Subject: Semi-dry blotter for full-size gels

Hello,

We equip protein labs at universities. Our customers move proteins from gels onto membranes, and most now want a semi-dry blotter: gel and membrane lie between wet blotting papers, pressed between two flat electrodes. We need one for gels, papers and membranes up to 200 x 200 mm. We expect to sell 300 a year and want to buy at no more than 800 euros each.

Labs build very different stacks, from 3 to 16 mm thick once pressed. Users must be able to set the pressure by hand, without tools, up to about 4 kPa over a full-size gel. Contact has to be even, or the blot comes out patchy.

It runs from the lab's own DC supply at up to 25 V and 1 A. The leads end in 4 mm banana sockets, 19 mm deep, in insulating grips 10 mm across. The poles must be easy to tell apart, and the unit must go together only one way round. Current through the gel must stop when someone opens it.

Up to 60 ml of buffer can be squeezed out of a large stack, and none of it may reach the bench. The buffer is salty and holds up to 20% methanol. The electrodes must not shed metal into the blot. After each run the unit is rinsed with deionised water and left to dry. It is never sterilised. Some labs run it in a cold room at 4 °C, others on a bench at 35 °C.

Bench space is short: 350 x 350 mm at most, knobs or handles included. One person carries it to the sink, so please keep it under 4 kg without the stack.

Regards,
Purchasing, laboratory equipment

## Design

## What the stack asks for

A full-size stack covers 0.04 m², so 4 kPa is 160 N. The electrode gap has to work from 3 to 16 mm, a range of 13 mm. The anode sits below and the cathode above, in the lid. Lifting the lid then takes the cathode off the stack and stops the current through the gel without a switch.

## Main choices

| Choice | Option | At the brief's limits | Result |
|---|---|---|---|
| Pressing | Lid's weight alone | 16 N / 0.04 m² = 0.4 kPa | A tenth of the need |
| | Spring latches | To hold force within a fifth over 13 mm, springs need 65 mm of preload travel | Too tall, and not adjustable |
| | Studs and hand knobs | Gaps up to 21 mm, pressure set by hand | Chosen; slow to undo |
| Anode contact | Screw through the plate | Its head is wet and positive, so stainless would dissolve | Rejected |
| | Stud welded underneath | Working face stays whole | Chosen |
| Lid | Milled in one piece | 39 mm sheet, about two thirds cut to chips | Rejected |
| | 10 mm top with cemented skirts | Little waste | Chosen |
| Base | Moulded tray | A large tool spread over 300 a year | Rejected on price |
| | Milled from thick sheet | No tool | Chosen |

## Three studs, one way round

Three nylon 3/8-16 studs stand in the base rim at (-130, -130), (-130, 130) and (128, 0) mm from the centre. No turned position of the lid matches them. The lid's 10.5 mm holes slide down the 9.5 mm studs.

For even squeeze the user gives all knobs equal turns. The single right-hand stud then carries half the load: 80 N at 4 kPa. With a torque factor of 0.3 that takes 0.3 x 80 N x 9.5 mm = 0.23 N m, or 8 N at the rim of a 56 mm knob. I rate the knobs at 0.3 N m, about 100 N on that stud.

The studs are 2-3/4 inches long. A 2-1/2 inch stud would keep the 15 mm knob insert fully engaged only up to a 15.5 mm stack; this one reaches 21 mm. The knobs are open at the top, because the studs pass right through them on every stack up to 16 mm.

Each stud goes in from below until its head seats under the base. Undoing a knob drags the stud in the direction that tightens it.

## Where the lid stops

With no stack the lid lands on the rim. The anode pad lies 4 mm below the rim and each plate is 1 mm thick, so the faces stay 2 mm apart. A 3 mm stack still has 1 mm of squeeze left.

The skirts reach 29 mm below the lid's underside. Empty, they clear the bench by 1 mm; on a 16 mm stack they still overlap the base by 15 mm.

## Plates that can grow

Both plates are 216 mm square, 8 mm beyond the gel on each side. The anode is platinised titanium, since a steel anode would dissolve into the blot. The cathode does not oxidise, so cheaper 316 stainless does there.

Eight nylon retainers lap each plate by 1.7 mm and leave 212.6 mm clear between them. Their heels stand 0.5 mm off the edge. From 20 to 4 °C, acrylic shrinks about 0.2 mm more than titanium over the 203 mm from the welded stud to the far edge, so the plate stays free. The upper and lower retainers are staggered, which leaves each 1 mm clear of the opposite plate when the cell is empty.

## Current round the wet parts

The anode's welded stud passes through the floor. A titanium link in a recess below joins it to a brass post in the rim, which carries the plug. The link is 7 x 0.5 mm and 35 mm between centres: 0.56 µΩm x 0.035 m / 3.5 mm² = 5.6 mΩ, so it drops 6 mV at 1 A. Being thin, it bends to small differences in height.

The cathode's stud passes up through the lid to its own plug. O-rings of 1.5 mm cord sit in 1.2 mm gaps round all three shanks, a 20% squeeze. A red collar marks plus.

## Keeping 60 ml off the bench

A channel 12 mm wide and 7 mm deep runs round the anode pad and holds 73 ml. One turn of all three knobs on a full-size stack presses out 1.59 x 200 x 200 mm³ = 64 ml, which also fits. Between the channel and the link recess 3.5 mm of acrylic remains.

The 22 mm thickness comes from the link. With the same 12 mm welded stud, an 18 mm base would leave 3.5 mm of recess for 4.9 mm of post foot, link, washer and screw head.

## Pieces and processes

| Piece | Material | Process and what it asks |
|---|---|---|
| Base | Cast acrylic | Milled from both sides, annealed; round inside corners |
| Lid top | Cast acrylic | Milled from both sides, annealed, polished; blind threads |
| Skirts (4) | Cast acrylic | Milled strips, cemented against a 1 mm step |
| Anode plate | Titanium grade 2 | Laser cut, stud welded, then platinised |
| Cathode plate | Stainless 316 | Laser cut to the same outline, polished |
| Anode link | Titanium grade 2 | Laser cut, tumbled |
| Anode post | Brass C360 | Turned from hexagon bar, nickel plated |
| Retainers (16) | PA6 | Turned from rod |
| Anode collar | Acetal | Turned from rod |
| Cathode boss | Acrylic | Turned from rod, cemented in a spot face |
| Link cover | Cast acrylic | Laser cut |
| Link gasket | EPDM foam | Laser cut |
| Label | PET film | Laser cut |

Bought parts are the knobs, nylon studs and screws, weld studs, 4 mm plugs, O-rings, washers, link screws and feet.

## Assembly

1. Weld the studs to the plates; platinise the anode.
2. Put the post into the base from below, add the O-rings, and press on the collar.
3. Lay in the anode, fit its retainers and screw in the plug.
4. From below, fit the link, the cover with its gasket, the clamp studs and the feet.
5. Cement the skirts and boss to the lid top and stick on the label. Fit the O-ring, cathode, retainers, washer and plug.

## Check against the brief

| Target | Verdict |
|---|---|
| 200 x 200 mm gels | Met: 212.6 mm clear |
| Stacks of 3 to 16 mm | Met: 2 mm stop, full thread to 21 mm |
| 4 kPa, set by hand | To be tested: 0.23 N m worked out, friction assumed |
| Even contact | To be tested: the lid and the base bow between the studs, by an amount still to be worked out at 160 N |
| 25 V, 1 A | Not shown: the link drops only 6 mV at 1 A, but the heat of 25 W between acrylic sheets must be worked out for a 35 °C room |
| 4 mm leads | Fit met: 14.5 mm plugs in 19 mm sockets, 10 mm grips in 14 and 16 mm bores; plug force to be tested, estimated at 7 to 15 N |
| Poles told apart | To be tested: one pole stands in a frosted boss, the other in a hole over a red collar, which lies 16.5 mm down in a red lid on the thickest stack; the lid top needs + and - signs beside them |
| One way round | Met: a quarter or half turn of the lid blocks at least two studs |
| Current stops on opening | Met for the gel; the plates stay live |
| 60 ml caught | Met when level: 73 ml |
| Buffer, rinsing | To be tested: acrylic for crazing, gasket for leaks |
| No metal shed | To be tested: depends on the platinum coat, and on the leads not being swapped |
| 4 to 35 °C | Met for the plates: 0.2 mm of relative shrinkage in a 0.5 mm gap |
| 350 x 350 mm | Met: 316 x 314 mm over the knobs |
| Under 4 kg | Met: 3.5 kg (base 1.6, lid top 1.0, plates 0.6, skirts 0.2, the rest small parts) |
| 800 euros | Not costed, which must be done before release; served by stock sheet and bar, no moulds, bought knobs, and platinum on one plate only |

These weak spots remain:

- **Lid stiffness:** a 15 mm top panel would by itself be 3.4 times as stiff, but adds 0.5 kg and uses up the mass limit; ribs may have to do it instead.
- **Live plates:** with the leads on, the plates stay at supply voltage when open. The user must switch off first; a lid contact that cuts the supply isn't in the model yet.
- **Polarity:** only colour stops the two leads being swapped. The steel plate would then dissolve into the blot; a series diode must be added to block that.
- **Tilting:** nothing seals a tilted unit, so the channel must be soaked dry before the unit is carried, or get a drain.
- **Speed:** each knob takes 15 to 23 turns to remove, most on a thin stack.
- **Cleaning:** ethanol cracks acrylic and an autoclave would warp it.

design.py (build123d, millimetres) builds the pieces and their assembly, and ends with product, the parts list, where each made piece names the folder of its shop programs. Its other words: bodies: what moves as one, the first standing still; joins: how the copies of a body hold; joints: a tree, each at 0 in the pose drawn; after: joints that move first; holds_by: the pair that keeps a setting, or hand, or load; loose: taken away before the rest moves; flexible: thin and springy; stops: copies that meet at the end of a range; order: each copy with the way it comes from, and how far; show: about six seconds of the product at work; comes_out: pulls right out; prop: only held or worked on; bends: pressed aside as the other moves; yearly: how many are made in a year; spec: the ratings, loads, sizes and flows of such a product; lead: screwed in along its way.

FILE: design.py
"""Semi-dry protein blotter: three star knobs press a lid with the cathode onto a wet stack that lies on the anode."""
from math import cos, pi, sin, sqrt

from build123d import *


# Base
FOOT_D, FOOT_H, FOOT_PITCH = 20, 8, 220
BASE_W, BASE_H, BASE_R, EDGE_BREAK = 276, 22, 3, 0.5
TRAY_W, TRAY_DEPTH, TRAY_R = 240, 4, 8  # the empty plates close to 2
DRAIN_DEPTH, DRAIN_R, LUG_R = 7, 1, 3.5  # the drip channel round the anode pad holds 73 ml; lugs carry the retainers
RECESS_W, RECESS_L, RECESS_R = 8.4, 44.6, 2.5  # room for the anode link; it takes the post's hexagon and keeps it from turning
GASKET_W, GASKET_T, GASKET_R = 14.5, 1.5, 4  # closed-cell foam over that room, as long as the cover
GASKET_DEPTH, GASKET_PLAY = 1, 0.5  # squeezed by a third when the cover seats
COVER_W, COVER_L, COVER_T, COVER_R, COVER_PITCH = 34, 50, 2, 3, (24, 34)

# Lid
LID_W, LID_R = 290, 3
LID_T = 10
SKIRT_H, SKIRT_T = 30, 6
REBATE, SPOT_DEPTH, SPOT_PLAY = 1, 0.5, 0.2  # they locate the skirts' inner faces and the boss for cementing
GUIDE_D, WELL_D = 10.5, 16
GUIDE_LEAD = 1  # chamfer that leads the lid onto the studs
BOSS_D, BOSS_BORE, BOSS_H = 19, 14, 10
LABEL_L, LABEL_W, LABEL_R, LABEL_T, LABEL_AT = 52, 20, 0.5, 0.2, (71, 109)

# Electrodes: eight retainers lap the edges of each; the two sets are staggered, so that they pass each other
PLATE_W, PLATE_R = 216, 1
PLATE_T = 1
SCREW_LINE, SCREW_END, SCREW_STAGGER, RETAINER_D = 111, 100, 7, 9.4
RETAINER_T, RETAINER_BORE, HEEL_D = 1, 3.2, 5
SCREW_D, SCREW_PITCH, SCREW_PASS = 3, 0.5, 3.4  # all small screws are M3
HEAD_D, HEAD_H = 5.6, 2.4  # pan head of ISO 7045; the countersunk head of DIN 965 is as wide
PLATE_SCREW_L, LINK_SCREW_L, SCREW_HOLE = 8, 6, 8
CATHODE_SCREWS = [(s * x, s * y) for s in (1, -1) for x, y in (
    (SCREW_LINE, SCREW_END), (SCREW_LINE, -SCREW_STAGGER), (SCREW_LINE, -SCREW_END), (SCREW_STAGGER, SCREW_LINE))]
ANODE_SCREWS = [(y, x) for x, y in CATHODE_SCREWS]
LUG_ROOT_R = SCREW_LINE - PLATE_W / 2

# Clamp: the studs are nylon screws 3/8-16 UNC x 2-3/4, put in from below; undoing a knob draws the head tighter
STUD_D, STUD_PITCH, STUD_L, STUD_TIP_R = 9.525, 25.4 / 16, 69.85, 3
STUD_AF, STUD_HEAD_H, STUD_TURN = 14.3, 6, 15
STUD_CORNER, STUD_SIDE = 130, 128
STUDS = [(-STUD_CORNER, -STUD_CORNER), (-STUD_CORNER, STUD_CORNER), (STUD_SIDE, 0)]
KNOB_TURNS = [1, 49, 46]
LOBES, KNOB_D, LOBE_R, VALLEY_R = 5, 56, 7, 11
LOBE_AT = KNOB_D / 2 - LOBE_R
VALLEY_AT = LOBE_AT * cos(pi / LOBES) + sqrt((LOBE_R + VALLEY_R) ** 2 - (LOBE_AT * sin(pi / LOBES)) ** 2)
KNOB_H, KNOB_RIM, KNOB_BORE, DOME_R, DOME_CUT = 21, 8.5, 11.5, 130, 0.3
KNOB_TOP_R, KNOB_RIM_R, LAND_D, LAND_DEPTH, DRAFT = 4, 1.5, 17, 0.3, 2
KNOB_WALL, HUB_D, HUB_ROOT_R, RIB_T, RIB_H = 3, 18, 0.8, 1.8, 7
INSERT_D, INSERT_L, INSERT_WAIST, INSERT_GROOVE = 13, 15, 12, 3

# Terminals: 4 mm banana plugs. Each contact is screwed metal on metal and each seal is radial, so no length of plastic sets either
ANODE_AT, CATHODE_AT = (-81, -130), (70, 71)
HEX_AF, HEX_H, PLUG_L, NOSE_D, NOSE_L, NOSE_R = 5.5, 2, 14.5, 3.9, 2.5, 0.8
BELLY_D, LEAF_END_D, SLIT_W = 4.2, 3.7, 0.8  # free size; a 4 mm socket squeezes it
LEAF_T, LEAF_GAP, LEAF_BAND, STEM_D, PLUG_STUD_L = 0.4, 0.5, 1, 2, 5
LEAF_FOOT, LEAF_ROOT = HEX_H + LEAF_GAP, HEX_H + PLUG_L - NOSE_L
SHANK_D, SHANK_HOLE, SHANK_CHAMFER, TERMINAL_HOLE, TERMINAL_THREAD = 6, 6.2, 0.4, 7.5, 6.5  # of weld studs and post
WELD_STUD_L, WELD_FLANGE_D, WELD_FLANGE_T = 12, 7.5, 1  # ISO 13918 IT
SEAL_CORD, SEAT_D, SEAT_DEPTH = 1.5, 8.4, 2.2  # an O-ring round each shank, squeezed 20% across
WELD_SEAT_DEPTH = SEAT_DEPTH + WELD_FLANGE_T
COLLAR_D, COLLAR_H = 14, 7.5
COLLAR_BORE, POST_PROUD, POST_AF, POST_FOOT = 5.9, 0.5, 8, 1.5  # the collar is pressed down the post onto the rim
WAVE_D, WAVE_BORE, WAVE_T = 7, 3.2, 0.5  # DIN 137, M3
LINK_L, LINK_W, LINK_T, LINK_HOLE = 35, 7, 0.5, 3.6  # thin, so that it bends to the heights of post and bush
BUSH_AT = (ANODE_AT[0], ANODE_AT[1] + LINK_L)
LINK_AT = (ANODE_AT[0], ANODE_AT[1] + LINK_L / 2)
COVER_SCREWS = [(LINK_AT[0] + u * COVER_PITCH[0] / 2, LINK_AT[1] + v * COVER_PITCH[1] / 2) for u in (-1, 1) for v in (-1, 1)]
GASKET_END = LINK_AT[1] + COVER_L / 2 + GASKET_PLAY  # its seat runs out through the front

SOCKET_BORE, SOCKET_DEPTH, SOCKET_D, SOCKET_L, SOCKET_LEAD = 4, 19, 6, 22, 0.5
GRIP_D, GRIP_L, GRIP_TAIL_D, GRIP_TAIL_L = 10, 36, 6, 12

STACK_W, PAPER_T, MEMBRANE_T, GEL_T = 200, 2.1, 0.2, 1  # each paper is a sheet of 2.5

# Levels
RIM_Z = FOOT_H + BASE_H
PAD_Z = RIM_Z - TRAY_DEPTH
POST_Z = PAD_Z - WELD_STUD_L
POST_L = RIM_Z + COLLAR_H + POST_PROUD - POST_Z
RECESS_DEPTH = POST_Z + POST_FOOT - FOOT_H
STACK_Z = PAD_Z + PLATE_T
CATHODE_Z = STACK_Z + 2 * PAPER_T + MEMBRANE_T + GEL_T
LID_Z = CATHODE_Z + PLATE_T
TOP_Z = LID_Z + LID_T
CATHODE_PIN_Z = LID_Z + WELD_STUD_L + WAVE_T
SOCKET_Z = CATHODE_PIN_Z + HEX_H
ON_END = (Align.CENTER, Align.CENTER, Align.MIN)
HANGING = (Align.CENTER, Align.CENTER, Align.MAX)
FACE_DOWN = Rot(180, 0, 0)


def anode_pad():
    """As large as the plate, with a lug under each retainer."""
    with BuildSketch() as pad:
        RectangleRounded(PLATE_W, PLATE_W, PLATE_R)
        with Locations(*ANODE_SCREWS):
            Circle(LUG_R)
        edge_ends = pad.edges().filter_by(GeomType.LINE).vertices()
        fillet([v for v in edge_ends if min(abs(v.X), abs(v.Y)) < SCREW_END + LUG_R], LUG_ROOT_R)
    return pad.sketch


def make_base():
    with BuildPart() as base:
        with BuildSketch():
            RectangleRounded(BASE_W, BASE_W, BASE_R)
        extrude(amount=BASE_H)
        chamfer(base.edges().group_by(Axis.Z)[-1], EDGE_BREAK)
        rim, pad = Plane.XY.offset(BASE_H), Plane.XY.offset(BASE_H - TRAY_DEPTH)
        with BuildSketch(rim):
            RectangleRounded(TRAY_W, TRAY_W, TRAY_R)
        extrude(amount=-TRAY_DEPTH, mode=Mode.SUBTRACT)
        with BuildSketch(pad):
            RectangleRounded(TRAY_W, TRAY_W, TRAY_R)
            add(anode_pad(), mode=Mode.SUBTRACT)
        extrude(amount=-DRAIN_DEPTH, mode=Mode.SUBTRACT)
        fillet(base.edges(Select.LAST).group_by(Axis.Z)[0], DRAIN_R)
        with BuildSketch():
            with Locations(LINK_AT):
                RectangleRounded(RECESS_W, RECESS_L, RECESS_R)
        extrude(amount=RECESS_DEPTH, mode=Mode.SUBTRACT)
        with BuildSketch():
            with Locations((LINK_AT[0], GASKET_END)):
                RectangleRounded(GASKET_W + 2 * GASKET_PLAY, 2 * COVER_L, GASKET_R, align=(Align.CENTER, Align.MAX))
        extrude(amount=GASKET_DEPTH, mode=Mode.SUBTRACT)
        with Locations(*COVER_SCREWS):
            Hole(SCREW_D / 2, SCREW_HOLE)
        with Locations(rim):
            with Locations(*STUDS):
                Hole(STUD_D / 2)
            with Locations(ANODE_AT):
                CounterBoreHole(SHANK_HOLE / 2, SEAT_D / 2, SEAT_DEPTH)
        with Locations(pad):
            with Locations(*ANODE_SCREWS):
                Hole(SCREW_D / 2, SCREW_HOLE)
            with Locations(BUSH_AT):
                CounterBoreHole(SHANK_HOLE / 2, SEAT_D / 2, WELD_SEAT_DEPTH)
    return base.part


def make_link_gasket():
    with BuildPart() as gasket:
        with BuildSketch():
            RectangleRounded(GASKET_W, COVER_L, GASKET_R)
        extrude(amount=GASKET_T)
    return gasket.part


def make_link_cover():
    with BuildPart() as cover:
        with BuildSketch():
            RectangleRounded(COVER_W, COVER_L, COVER_R)
            with GridLocations(*COVER_PITCH, 2, 2):
                Circle(SCREW_PASS / 2, mode=Mode.SUBTRACT)
        extrude(amount=COVER_T)
    return cover.part


def make_lid_top():
    with BuildPart() as lid:
        Box(LID_W, LID_W, LID_T, align=ON_END)
        fillet(lid.edges().filter_by(Axis.Z) + lid.edges().group_by(Axis.Z)[-1], LID_R)
        with BuildSketch():
            Rectangle(LID_W, LID_W)
            Rectangle(LID_W - 2 * SKIRT_T, LID_W - 2 * SKIRT_T, mode=Mode.SUBTRACT)
        extrude(amount=REBATE, mode=Mode.SUBTRACT)
        with Locations(*[Pos(at) * FACE_DOWN for at in STUDS]):
            CounterSinkHole(GUIDE_D / 2, GUIDE_D / 2 + GUIDE_LEAD, counter_sink_angle=90)
        with Locations(Pos(CATHODE_AT) * FACE_DOWN):
            CounterBoreHole(SHANK_HOLE / 2, SEAT_D / 2, WELD_SEAT_DEPTH)
        with Locations((*CATHODE_AT, LID_T)):
            Hole((BOSS_D + SPOT_PLAY) / 2, SPOT_DEPTH)
        with Locations(ANODE_AT):
            Hole(WELL_D / 2)
        with Locations(*CATHODE_SCREWS):
            Hole(SCREW_D / 2, SCREW_HOLE)
    return lid.part


def make_long_skirt():
    """Lies flat, outer face up; its ends form the lid's round corners."""
    with BuildPart() as strip:
        Box(LID_W, SKIRT_H, SKIRT_T, align=ON_END)
        fillet(strip.edges().filter_by(Axis.Y).group_by(Axis.Z)[-1], LID_R)
    return strip.part


def make_short_skirt():
    with BuildPart() as strip:
        Box(LID_W - 2 * SKIRT_T, SKIRT_H, SKIRT_T, align=ON_END)
    return strip.part


def make_plate():
    """Anode and cathode have one outline."""
    with BuildPart() as plate:
        with BuildSketch():
            RectangleRounded(PLATE_W, PLATE_W, PLATE_R)
        extrude(amount=PLATE_T)
    return plate.part


def make_plate_retainer():
    """The screw clamps its heel beside the plate; the flange laps the plate's edge and lets it expand."""
    with BuildPart() as retainer:
        Cylinder(HEEL_D / 2, PLATE_T, align=HANGING)
        Cylinder(RETAINER_D / 2, RETAINER_T, align=ON_END)
        with Locations((0, 0, RETAINER_T)):
            CounterSinkHole(RETAINER_BORE / 2, HEAD_D / 2, counter_sink_angle=90)
    return retainer.part


def make_anode_link():
    with BuildPart() as link:
        with BuildSketch():
            SlotCenterToCenter(LINK_L, LINK_W, rotation=90)
            with GridLocations(0, LINK_L, 1, 2):
                Circle(LINK_HOLE / 2, mode=Mode.SUBTRACT)
        extrude(amount=LINK_T)
    return link.part


def ring(d, bore, height):
    with BuildPart() as part:
        Cylinder(d / 2, height, align=ON_END)
        Hole(bore / 2)
    return part.part


def make_anode_post():
    """Its foot takes the link, its top the plug."""
    with BuildPart() as post:
        with BuildSketch():
            RegularPolygon(POST_AF / 2, 6, major_radius=False)
        extrude(amount=POST_FOOT)
        Cylinder(SHANK_D / 2, POST_L, align=ON_END)
        chamfer(post.edges().sort_by(Axis.Z)[-1], SHANK_CHAMFER)
        with Locations((0, 0, 0), (0, 0, POST_L)):
            Hole(SCREW_D / 2, TERMINAL_HOLE)
    return post.part


def make_cathode_boss():
    return ring(BOSS_D, BOSS_BORE, BOSS_H)


def make_anode_collar():
    with BuildPart() as collar:
        add(ring(COLLAR_D, COLLAR_BORE, COLLAR_H))
        chamfer(collar.faces().sort_by(Axis.Z)[-1].outer_wire().edges(), EDGE_BREAK)
    return collar.part


def make_label():
    with BuildPart() as label:
        with BuildSketch():
            RectangleRounded(LABEL_L, LABEL_W, LABEL_R)
        extrude(amount=LABEL_T)
    return label.part


# Bought parts: wave washers are drawn flat and O-rings unsqueezed


def make_plug_spring():
    """Four bowed leaves hang from a band behind the plug's nose."""
    with BuildPart() as spring:
        with BuildSketch(Plane.XZ):
            with BuildLine():
                outer, inner = [ThreePointArc((LEAF_END_D / 2 - t, LEAF_FOOT), (BELLY_D / 2 - t, (LEAF_FOOT + LEAF_ROOT) / 2),
                                              (LEAF_END_D / 2 - t, LEAF_ROOT)) for t in (0, LEAF_T)]
                Line(outer @ 0, inner @ 0)
                Line(outer @ 1, inner @ 1)
            make_face()
        revolve(axis=Axis.Z)
        for turn in (45, 135):
            Box(2 * BELLY_D, SLIT_W, LEAF_ROOT, rotation=(0, 0, turn), align=ON_END, mode=Mode.SUBTRACT)
        with Locations((0, 0, LEAF_ROOT)):
            add(ring(LEAF_END_D, LEAF_END_D - 2 * LEAF_T, LEAF_BAND))
    return spring.part


def make_pin():
    """The hexagon stands on z = 0; the spring lies round the stem."""
    with BuildPart() as pin:
        with Locations((0, 0, LEAF_ROOT + LEAF_BAND)):
            Cylinder(NOSE_D / 2, NOSE_L - LEAF_BAND, align=ON_END)
            Cylinder(LEAF_END_D / 2 - LEAF_T, LEAF_BAND, align=HANGING)
        fillet(pin.edges().sort_by(Axis.Z)[-1], NOSE_R)
        Cylinder(STEM_D / 2, LEAF_ROOT, align=ON_END)
        with BuildSketch():
            RegularPolygon(HEX_AF / 2, 6, major_radius=False)
        extrude(amount=HEX_H)
        Cylinder(SCREW_D / 2, PLUG_STUD_L, align=HANGING)
    return pin.part


def make_lead_socket():
    """Its mouth, on z = 0, lands on the plug's hexagon."""
    with BuildPart() as socket:
        Cylinder(SOCKET_D / 2, SOCKET_L, align=ON_END)
        with Locations(FACE_DOWN):
            CounterSinkHole(SOCKET_BORE / 2, SOCKET_BORE / 2 + SOCKET_LEAD, SOCKET_DEPTH, counter_sink_angle=90)
    return socket.part


def make_lead_grip():
    with BuildPart() as grip:
        Cylinder(GRIP_D / 2, GRIP_L - GRIP_TAIL_L, align=ON_END)
        with Locations((0, 0, GRIP_L)):
            Cone(GRIP_D / 2, GRIP_TAIL_D / 2, GRIP_TAIL_L, align=HANGING)
        Hole(SOCKET_D / 2, SOCKET_L)
    return grip.part


def make_clamp_stud():
    with BuildPart() as stud:
        Cylinder(STUD_D / 2, STUD_L, align=ON_END)
        fillet(stud.edges().sort_by(Axis.Z)[-1], STUD_TIP_R)
        with BuildSketch():
            RegularPolygon(STUD_AF / 2, 6, major_radius=False, rotation=STUD_TURN)
        extrude(amount=-STUD_HEAD_H)
    return stud.part


def make_knob_insert():
    """Knurled against turning, waisted against pulling out."""
    with BuildPart() as insert:
        Cylinder(INSERT_D / 2, INSERT_L, align=ON_END)
        with Locations((0, 0, (INSERT_L - INSERT_GROOVE) / 2)):
            add(ring(INSERT_D, INSERT_WAIST, INSERT_GROOVE), mode=Mode.SUBTRACT)
        Hole(STUD_D / 2)
    return insert.part


def star_grip(inset=0):
    """The knob's solid, domed star, or what lies that far under its skin."""
    with BuildPart() as grip:
        with BuildSketch(Plane.XY.offset(KNOB_RIM)):
            lobes, valleys = PolarLocations(LOBE_AT, LOBES), PolarLocations(VALLEY_AT, LOBES, 180 / LOBES)
            Polygon(*[place.position for pair in zip(lobes.local_locations, valleys.local_locations) for place in pair], align=None)
            with lobes:
                Circle(LOBE_R - inset)
            with valleys:
                Circle(VALLEY_R + inset, mode=Mode.SUBTRACT)
        extrude(amount=KNOB_H - KNOB_RIM - inset, taper=DRAFT)
        with Locations((0, 0, KNOB_H + DOME_CUT - DOME_R)):
            Sphere(DOME_R - inset, rotation=(0, 90, 0), mode=Mode.INTERSECT)
        fillet(grip.faces().filter_by(GeomType.SPHERE)[0].outer_wire().edges(), KNOB_TOP_R - inset)
    return grip.part


def make_knob():
    with BuildPart() as knob:
        add(star_grip())
        fillet(knob.edges().group_by(Axis.Z)[0], KNOB_RIM_R)
        add(star_grip(KNOB_WALL), mode=Mode.SUBTRACT)
        with BuildSketch(Plane.XY.offset(KNOB_H - KNOB_WALL)):
            Circle(HUB_D / 2)
        extrude(amount=KNOB_WALL - KNOB_H, taper=DRAFT / 2)
        fillet(knob.edges(Select.LAST).sort_by(Axis.Z)[-1], HUB_ROOT_R)
        with BuildSketch(Plane.XY.offset(KNOB_H - KNOB_WALL)):
            with PolarLocations((HUB_D / 2 + VALLEY_AT - VALLEY_R - KNOB_WALL) / 2, LOBES, 180 / LOBES):
                Rectangle(VALLEY_AT - VALLEY_R - KNOB_WALL - HUB_D / 2 + 1, RIB_T)
        extrude(amount=-RIB_H, taper=DRAFT / 2)
        with BuildSketch(Plane.XY.offset(KNOB_H)):
            Circle(KNOB_BORE / 2)
        extrude(amount=INSERT_L - KNOB_H, taper=DRAFT / 2, mode=Mode.SUBTRACT)
        with Locations((0, 0, KNOB_H)):
            Hole(LAND_D / 2, LAND_DEPTH)
        add(make_knob_insert(), mode=Mode.SUBTRACT)
        Hole(STUD_D / 2)
    return knob.part


def make_screw(length):
    with BuildPart() as screw:
        Cylinder(HEAD_D / 2, HEAD_H, align=ON_END)
        fillet(screw.edges().sort_by(Axis.Z)[-1], HEAD_H / 2)
        with Locations((0, 0, HEAD_H)):
            for turn in (0, 90):
                Box(SCREW_D, SCREW_D / 4, HEAD_H / 2, rotation=(0, 0, turn), align=HANGING, mode=Mode.SUBTRACT)
        Cylinder(SCREW_D / 2, length, align=HANGING)
    return screw.part


def make_countersunk_screw(length):
    sink = (HEAD_D - SCREW_D) / 2
    with BuildPart() as screw:
        Cone(SCREW_D / 2, HEAD_D / 2, sink, align=HANGING)
        Cylinder(SCREW_D / 2, length, align=HANGING)
        for turn in (0, 90):
            Box(SCREW_D, SCREW_D / 4, 0.75 * sink, rotation=(0, 0, turn), align=HANGING, mode=Mode.SUBTRACT)
    return screw.part


def make_weld_stud():
    """As welded: the ignition tip under the flange has burnt away."""
    with BuildPart() as stud:
        Cylinder(WELD_FLANGE_D / 2, WELD_FLANGE_T, align=ON_END)
        Cylinder(SHANK_D / 2, WELD_STUD_L, align=ON_END)
        chamfer(stud.edges().sort_by(Axis.Z)[-1], SHANK_CHAMFER)
        with Locations((0, 0, WELD_STUD_L)):
            Hole(SCREW_D / 2, TERMINAL_HOLE)
    return stud.part


def make_o_ring():
    with BuildPart() as seal:
        Torus((SHANK_D + SEAL_CORD) / 2, SEAL_CORD / 2)
    return seal.part


def make_foot():
    with BuildPart() as foot:
        Cone(0.42 * FOOT_D, FOOT_D / 2, FOOT_H, align=HANGING)
    return foot.part


def make_layer(thickness):
    with BuildPart() as layer:
        Box(STACK_W, STACK_W, thickness, align=ON_END)
    return layer.part


if __name__ == "__main__":
    plate, long_skirt, short_skirt = make_plate(), make_long_skirt(), make_short_skirt()
    pin, stud, knob, insert, foot = make_pin(), make_clamp_stud(), make_knob(), make_knob_insert(), make_foot()
    retainer, plate_screw = make_plate_retainer(), make_countersunk_screw(PLATE_SCREW_L)
    cover_screw, link_screw, wave_washer = make_screw(PLATE_SCREW_L), make_screw(LINK_SCREW_L), ring(WAVE_D, WAVE_BORE, WAVE_T)
    plug_spring, weld_stud, o_ring, paper = make_plug_spring(), make_weld_stud(), make_o_ring(), make_layer(PAPER_T)
    retainer_places = [Pos(*at, STACK_Z) for at in ANODE_SCREWS] + [Pos(*at, CATHODE_Z) * FACE_DOWN for at in CATHODE_SCREWS]
    link_places = [Pos(*at, POST_Z - LINK_T) * FACE_DOWN for at in (ANODE_AT, BUSH_AT)]
    weld_places = [Pos(*BUSH_AT, PAD_Z) * FACE_DOWN, Pos(*CATHODE_AT, LID_Z)]
    skirt_place = Pos(0, SKIRT_T - LID_W / 2, LID_Z + REBATE - SKIRT_H / 2) * Rot(90, 0, 0)
    knob_places = [Pos(*at, TOP_Z) * Rot(0, 0, turn) for at, turn in zip(STUDS, KNOB_TURNS)]
    assembly = Compound(children=[
        Pos(0, 0, FOOT_H) * make_base(),  # Base-1
        *[place * Pos(0, 0, FOOT_H) * foot for place in GridLocations(FOOT_PITCH, FOOT_PITCH, 2, 2)],  # Foot
        Pos(0, 0, PAD_Z) * plate,  # Anode plate-1
        weld_places[0] * weld_stud,  # Anode bush-1
        *[place * Pos(0, 0, WELD_SEAT_DEPTH - SEAL_CORD / 2) * o_ring for place in weld_places],  # O-ring
        Pos(*ANODE_AT, POST_Z) * Rot(0, 0, 90) * make_anode_post(),  # Anode post-1
        Pos(*ANODE_AT, RIM_Z - SEAT_DEPTH + SEAL_CORD / 2) * o_ring,  # O-ring-3
        Pos(*ANODE_AT, RIM_Z) * make_anode_collar(),  # Anode collar-1
        Pos(*ANODE_AT, POST_Z + POST_L) * pin,  # Anode pin-1
        Pos(*ANODE_AT, POST_Z + POST_L) * plug_spring,  # Plug spring-1
        Pos(*LINK_AT, POST_Z - LINK_T) * make_anode_link(),  # Anode link-1
        *[place * wave_washer for place in link_places],  # Wave washer
        *[place * Pos(0, 0, WAVE_T) * link_screw for place in link_places],  # Link screw
        Pos(*LINK_AT, FOOT_H) * make_link_gasket(),  # Link gasket-1
        Pos(*LINK_AT, FOOT_H - COVER_T) * make_link_cover(),  # Link cover-1
        *[Pos(*at, FOOT_H - COVER_T) * FACE_DOWN * cover_screw for at in COVER_SCREWS],  # Cover screw
        *[Pos(*at, FOOT_H) * stud for at in STUDS],  # Clamp stud
        Pos(0, 0, STACK_Z) * paper,  # Blotting paper-1
        Pos(0, 0, STACK_Z + PAPER_T) * make_layer(MEMBRANE_T),  # Membrane-1
        Pos(0, 0, STACK_Z + PAPER_T + MEMBRANE_T) * make_layer(GEL_T),  # Gel-1
        Pos(0, 0, CATHODE_Z - PAPER_T) * paper,  # Blotting paper-2
        Pos(0, 0, LID_Z) * make_lid_top(),  # Lid top-1
        *[Rot(0, 0, turn) * skirt_place * long_skirt for turn in (0, 180)],  # Long skirt
        *[Rot(0, 0, turn) * skirt_place * short_skirt for turn in (90, 270)],  # Short skirt
        Pos(0, 0, CATHODE_Z) * plate,  # Cathode plate-1
        weld_places[1] * weld_stud,  # Cathode stud-1
        *[place * retainer for place in retainer_places],  # Plate retainer
        *[place * Pos(0, 0, RETAINER_T) * plate_screw for place in retainer_places],  # Plate screw
        Pos(*CATHODE_AT, TOP_Z - SPOT_DEPTH) * make_cathode_boss(),  # Cathode boss-1
        weld_places[1] * Pos(0, 0, WELD_STUD_L) * wave_washer,  # Wave washer-3
        Pos(*CATHODE_AT, CATHODE_PIN_Z) * pin,  # Cathode pin-1
        Pos(*CATHODE_AT, CATHODE_PIN_Z) * plug_spring,  # Plug spring-2
        Pos(*LABEL_AT, TOP_Z) * make_label(),  # Label-1
        *[place * knob for place in knob_places],  # Knob
        *[place * insert for place in knob_places],  # Knob insert
        Pos(*CATHODE_AT, SOCKET_Z) * make_lead_socket(),  # Lead socket-1
        Pos(*CATHODE_AT, SOCKET_Z) * make_lead_grip(),  # Lead grip-1
    ])


def made(folder, material, finish, **more):
    return {"folder": folder, "material": material, "finish": finish, **more}


def thread(male, d, pitch, z0, z1):
    return {"male": male, "d": d, "pitch": pitch, "from": [0, 0, z0], "to": [0, 0, z1]}


def copies(name, first, last):
    return [f"{name}-{n}" for n in range(first, last + 1)]


def put(names, way, travel=40):
    return {"put": names, "from": way, "travel": travel}


UP, DOWN, RED = [0, 0, 1], [0, 0, -1], "#8c0f1e clear"
KNOB_OFF = 360 * 22
KNOBS_OFF = {f"knob {n}": KNOB_OFF for n in (1, 2, 3)}
LID_OFF, STACK_OFF, LEAD_OFF = 75, 120, 120
LID_EMPTY, KNOB_EMPTY = RIM_Z - LID_Z, 360 * (RIM_Z - LID_Z) / STUD_PITCH  # with no stack the lid lands on the rim
ON_KNOB = {"grip": "Knob-3", "at": [STUD_SIDE + KNOB_D / 3, 0, TOP_Z + 2 * KNOB_H / 3], "hold": "Base-1", "source": "worked",
           "by": [["Knob insert-3", "Clamp stud-3"], ["Knob-3", "Lid top-1"], "back pressure of the wet paper"]}
# The lid has no handles: two hands hold it level between the outer faces of opposite skirts
ON_LID = {"grip": "Long skirt-1", "at": [0, -LID_W / 2, LID_Z - SKIRT_H / 4], "hold": "Base-1", "source": "worked"}
ON_STACK = {"grip": "Blotting paper-2", "at": [STACK_W / 2, -STACK_W / 2, CATHODE_Z - PAPER_T / 2], "hold": "Base-1", "source": "worked"}
ON_LEAD = {"grip": "Lead grip-1", "at": [*CATHODE_AT, SOCKET_Z + GRIP_L / 2], "hold": "Lid top-1", "source": "worked",
           "by": [["Plug spring-2", "Lead socket-1"]]}
NYLON = {"material": "PA6", "finish": "white plastic", "threads": [thread(True, SCREW_D, SCREW_PITCH, 0, -PLATE_SCREW_L)]}
STAINLESS = {"material": "stainless steel 304", "finish": "stainless steel"}
PLUG = {"bought": "banana plug 4 mm, gold plated, beryllium copper leaves, stud M3 x 5", "material": "brass C360", "finish": "gold",
        "threads": [thread(True, SCREW_D, SCREW_PITCH, 0, -PLUG_STUD_L)]}
WELD_STUD = "weld stud 6 x 12 with inside thread M3, ISO 13918 IT"
WELD_STUD_THREAD = [thread(False, SCREW_D, SCREW_PITCH, WELD_STUD_L, WELD_STUD_L - TERMINAL_THREAD)]
STAR_KNOB = "star knob 56, five lobes, 3/8-16 UNC through bush"
LEAD = "lead with insulated 4 mm socket"
product = {
    "name": "Semi-dry protein blotter",
    "yearly": 300,
    "pieces": {
        "Base": made("base", "acrylic", "black plastic"),
        "Link cover": made("link_cover", "acrylic", "black plastic"),
        "Lid top": made("lid_top", "acrylic", RED),
        "Long skirt": made("long_skirt", "acrylic", RED),
        "Short skirt": made("short_skirt", "acrylic", RED),
        "Link gasket": made("link_gasket", "foam", "black rubber"),
        "Anode plate": made("anode_plate", "titanium grade 2", "platinum"),
        "Anode link": made("anode_link", "titanium grade 2", "titanium"),
        "Anode post": made("anode_post", "brass C360", "nickel", threads=[
            thread(False, SCREW_D, SCREW_PITCH, 0, TERMINAL_THREAD), thread(False, SCREW_D, SCREW_PITCH, POST_L, POST_L - TERMINAL_THREAD)]),
        "Cathode plate": made("cathode_plate", "stainless steel 316", "polished stainless steel"),
        "Plate retainer": made("plate_retainer", "PA6", "white plastic"),
        "Anode collar": made("anode_collar", "acetal (POM)", "#d02828 plastic"),
        "Cathode boss": made("cathode_boss", "acrylic", "frosted clear"),
        "Label": made("label", "PET", "white plastic"),
        "Anode pin": PLUG,
        "Cathode pin": PLUG,
        "Plug spring": {"bought": PLUG["bought"], "material": "beryllium copper", "finish": "gold", "flexible": True},
        "Anode bush": {"bought": f"{WELD_STUD}, titanium", "material": "titanium grade 2", "finish": "titanium", "threads": WELD_STUD_THREAD},
        "Cathode stud": {"bought": f"{WELD_STUD}, stainless A2", **STAINLESS, "threads": WELD_STUD_THREAD},
        "Clamp stud": {"bought": "nylon hexagon head screw 3/8-16 UNC x 2-3/4, full thread, round point", "material": "PA6",
                       "finish": "#f4f1dc plastic", "threads": [thread(True, STUD_D, STUD_PITCH, 0, STUD_L)]},
        "Knob": {"bought": STAR_KNOB, "material": "PA6-GF30", "finish": "#26272a plastic"},
        "Knob insert": {"bought": STAR_KNOB, "material": "brass C360", "finish": "brass", "threads": [thread(False, STUD_D, STUD_PITCH, 0, INSERT_L)]},
        "Plate screw": {"bought": "nylon countersunk screw M3 x 8, DIN 965", **NYLON},
        "Cover screw": {"bought": "nylon pan head screw M3 x 8, cross recess", **NYLON},
        "Link screw": {"bought": "ISO7045 M3x6", **STAINLESS},
        "Wave washer": {"bought": "DIN137 M3", **STAINLESS},
        "O-ring": {"bought": "ORING 6x1.5", "material": "rubber EPDM"},
        "Foot": {"bought": "FOOT 20x8"},
        "Blotting paper": {"bought": "blotting paper 200 x 200 x 2.5, wet", "material": "paper", "finish": "white", "grams": 95, "prop": True},
        "Membrane": {"bought": "transfer membrane 200 x 200", "material": "PVDF", "finish": "white", "grams": 6, "prop": True},
        "Gel": {"bought": "polyacrylamide gel 200 x 200 x 1", "material": "gel", "finish": "#9db8e0 plastic", "grams": 42, "prop": True},
        "Lead socket": {"bought": LEAD, "material": "brass C360", "finish": "nickel", "prop": True},
        "Lead grip": {"bought": LEAD, "material": "PVC", "finish": "black plastic", "prop": True},
    },
    "bodies": {
        "base": ["Base-1"],
        "stack": ["Blotting paper-1", "Membrane-1", "Gel-1", "Blotting paper-2"],  # soft, and laid one by one
        "lid": ["Lid top-1", *copies("Long skirt", 1, 2), *copies("Short skirt", 1, 2), "Cathode plate-1", "Cathode stud-1",
                *copies("Plate retainer", 9, 16), *copies("Plate screw", 9, 16), "Cathode boss-1", "O-ring-2", "Wave washer-3",
                "Cathode pin-1", "Plug spring-2", "Label-1"],
        **{f"knob {n}": [f"Knob-{n}", f"Knob insert-{n}"] for n in (1, 2, 3)},
        "lead": ["Lead socket-1", "Lead grip-1"],
    },
    "joins": [
        ["Anode bush-1", "Anode plate-1", "weld"], ["Cathode stud-1", "Cathode plate-1", "weld"],  # capacitor-discharge stud welds
        ["Anode collar-1", "Anode post-1", "press"], ["Link gasket-1", "Link cover-1", "glue"],
        *[[name, "Base-1", "glue"] for name in copies("Foot", 1, 4)],
        *[[name, "Lid top-1", "glue"] for name in (*copies("Long skirt", 1, 2), *copies("Short skirt", 1, 2), "Cathode boss-1", "Label-1")],
        *[[a, b, "glue"] for a in copies("Short skirt", 1, 2) for b in copies("Long skirt", 1, 2)],
        ["Membrane-1", "Blotting paper-1", "rests"], ["Gel-1", "Membrane-1", "rests"], ["Blotting paper-2", "Gel-1", "rests"],
    ],
    # On a stack the knobs push the lid down to 0, where the squeezed paper stops both. They go on to the ends
    # of their ranges only with the stack out, and there the lid drops first and the knobs follow it
    "joints": [
        *[{"name": f"knob {n}", "type": "screw", "on": "base", "moves": f"knob {n}", "at": [*at, TOP_Z], "axis": UP,
           "pitch": STUD_PITCH, "range": [KNOB_EMPTY, KNOB_OFF], "comes_out": True, "holds_by": [f"Knob-{n}", "Lid top-1"],
           "after": {"lid": LID_EMPTY}} for n, at in enumerate(STUDS, 1)],
        {"name": "lid", "type": "slide", "on": "base", "moves": "lid", "at": [0, 0, LID_Z], "axis": UP, "range": [LID_EMPTY, LID_OFF],
         "comes_out": True, "holds_by": "hand", "after": KNOBS_OFF},
        {"name": "stack", "type": "slide", "on": "base", "moves": "stack", "at": [0, 0, STACK_Z], "axis": UP, "range": [0, STACK_OFF],
         "loose": True, "after": {**KNOBS_OFF, "lid": LID_OFF}},
        {"name": "lead", "type": "slide", "on": "lid", "moves": "lead", "at": [*CATHODE_AT, SOCKET_Z], "axis": UP, "range": [0, LEAD_OFF],
         "loose": True, "holds_by": ["Plug spring-2", "Lead socket-1"]},
    ],
    "stops": [{"joint": "lid", "at": LID_EMPTY, "between": ["Lid top-1", "Base-1"]},
              {"joint": "stack", "at": 0, "between": ["Blotting paper-1", "Anode plate-1"]},
              {"joint": "lead", "at": 0, "between": ["Lead socket-1", "Cathode pin-1"]},
              *[{"joint": f"knob {n}", "at": KNOB_EMPTY, "between": [f"Knob-{n}", "Lid top-1"]} for n in (1, 2, 3)]],
    "bends": [["Plug spring-2", "Lead socket-1"]],
    "order": [
        {"group": "anode", "steps": [{"put": ["Anode plate-1"]}, put(["Anode bush-1"], DOWN)]},
        {"group": "cathode", "steps": [{"put": ["Cathode plate-1"]}, put(["Cathode stud-1"], UP)]},
        {"group": "cover", "steps": [{"put": ["Link cover-1"]}, put(["Link gasket-1"], UP)]},
        {"put": ["Base-1"]}, put(["Anode post-1"], DOWN), put(["O-ring-1", "O-ring-3"], UP), put(["Anode collar-1"], UP),
        put(["@anode"], UP), put(copies("Plate retainer", 1, 8), UP), put(copies("Plate screw", 1, 8), UP),
        put(["Anode pin-1", "Plug spring-1"], UP),
        put(["Anode link-1"], DOWN), put(copies("Wave washer", 1, 2), DOWN), put(copies("Link screw", 1, 2), DOWN),
        put(["@cover"], DOWN), put(copies("Cover screw", 1, 4), DOWN), put(copies("Clamp stud", 1, 3), DOWN, 80), put(copies("Foot", 1, 4), DOWN),
        {"group": "lid", "steps": [
            {"put": ["Lid top-1"]}, put(copies("Long skirt", 1, 2), DOWN), put(copies("Short skirt", 1, 2), DOWN),
            put(["Cathode boss-1", "Label-1"], UP), put(["O-ring-2"], DOWN), put(["@cathode"], DOWN, 50),
            put(copies("Plate retainer", 9, 16), DOWN), put(copies("Plate screw", 9, 16), DOWN),
            put(["Wave washer-3"], UP), put(["Cathode pin-1", "Plug spring-2"], UP)]},
        *[put([name], UP, 60) for name in ("Blotting paper-1", "Membrane-1", "Gel-1", "Blotting paper-2")],
        put(["@lid"], UP, 80),
        *[put([f"Knob-{n}", f"Knob insert-{n}"], UP) for n in (1, 2, 3)],
        put(["Lead socket-1", "Lead grip-1"], UP),
    ],
    "show": [
        {"move": {"lead": 30}, "seconds": 0.5}, {"move": KNOBS_OFF, "seconds": 2},
        {"move": {"lid": 34}, "seconds": 1}, {"move": {"lid": 0}, "seconds": 1},
        {"move": {f"knob {n}": 0 for n in (1, 2, 3)}, "seconds": 2}, {"move": {"lead": 0}, "seconds": 0.5},
    ],
    "spec": {
        "volts": 50, "watts": 30, "grams": 3500, "range_c": [4, 40],  # the mass is without the stack
        "meets": ["water", "transfer buffer with up to 20% methanol"],
        "wetted": ["Anode plate-1", "Anode bush-1", "Cathode plate-1", "Cathode stud-1", "Base-1", "Lid top-1",
                   "Plate retainer-1", "Plate screw-1", "O-ring-1", "O-ring-2"],
        "mates": [["Anode pin-1", "4 mm plug"], ["Cathode pin-1", "4 mm plug"]],
        "loads": [{"joint": f"knob {n}", "newton_metres": 0.3} for n in (1, 2, 3)],
        "acts": [
            {"act": "unscrew knob", "joint": "knob 3", "from": 0, "to": KNOB_OFF, **ON_KNOB,
             "curve": [[0, 0], [5, 200], [90, 75], [180, 10], [KNOB_OFF, 8]]},
            {"act": "lift lid", "joint": "lid", "from": 0, "to": LID_OFF, **ON_LID, "by": ["adhesion of the wet paper"],
             "curve": [[0, 16], [2, 22], [5, 16], [LID_OFF, 16]]},
            {"act": "lay stack on anode", "joint": "stack", "from": STACK_OFF, "to": 0, **ON_STACK, "curve": [[STACK_OFF, -2.3], [0, -2.3]]},
            {"act": "lower lid", "joint": "lid", "from": LID_OFF, "to": 0, **ON_LID, "curve": [[LID_OFF, -16], [0, -16]]},
            {"act": "tighten knob", "joint": "knob 3", "from": KNOB_OFF, "to": 0, **ON_KNOB,
             "curve": [[KNOB_OFF, 8], [180, 10], [90, 110], [0, 300]]},
            {"act": "push lead on", "joint": "lead", "from": PLUG_L, "to": 0, **ON_LEAD,
             "curve": [[PLUG_L, 0], [9.4, 0], [8.6, 10], [7.6, 7.5], [0.2, 7.5], [0, 11]]},
            {"act": "pull lead off", "joint": "lead", "from": 0, "to": PLUG_L, **ON_LEAD,
             "curve": [[0, 9], [0.2, 7.5], [7.6, 7.5], [8.3, 8.3], [9.4, 0], [PLUG_L, 0]]},
            {"act": "peel stack off anode", "joint": "stack", "from": 0, "to": STACK_OFF, **ON_STACK, "by": ["adhesion of the wet paper"],
             "curve": [[0, 2.3], [1, 5], [6, 2.3], [STACK_OFF, 2.3]]},
        ],
    },
}
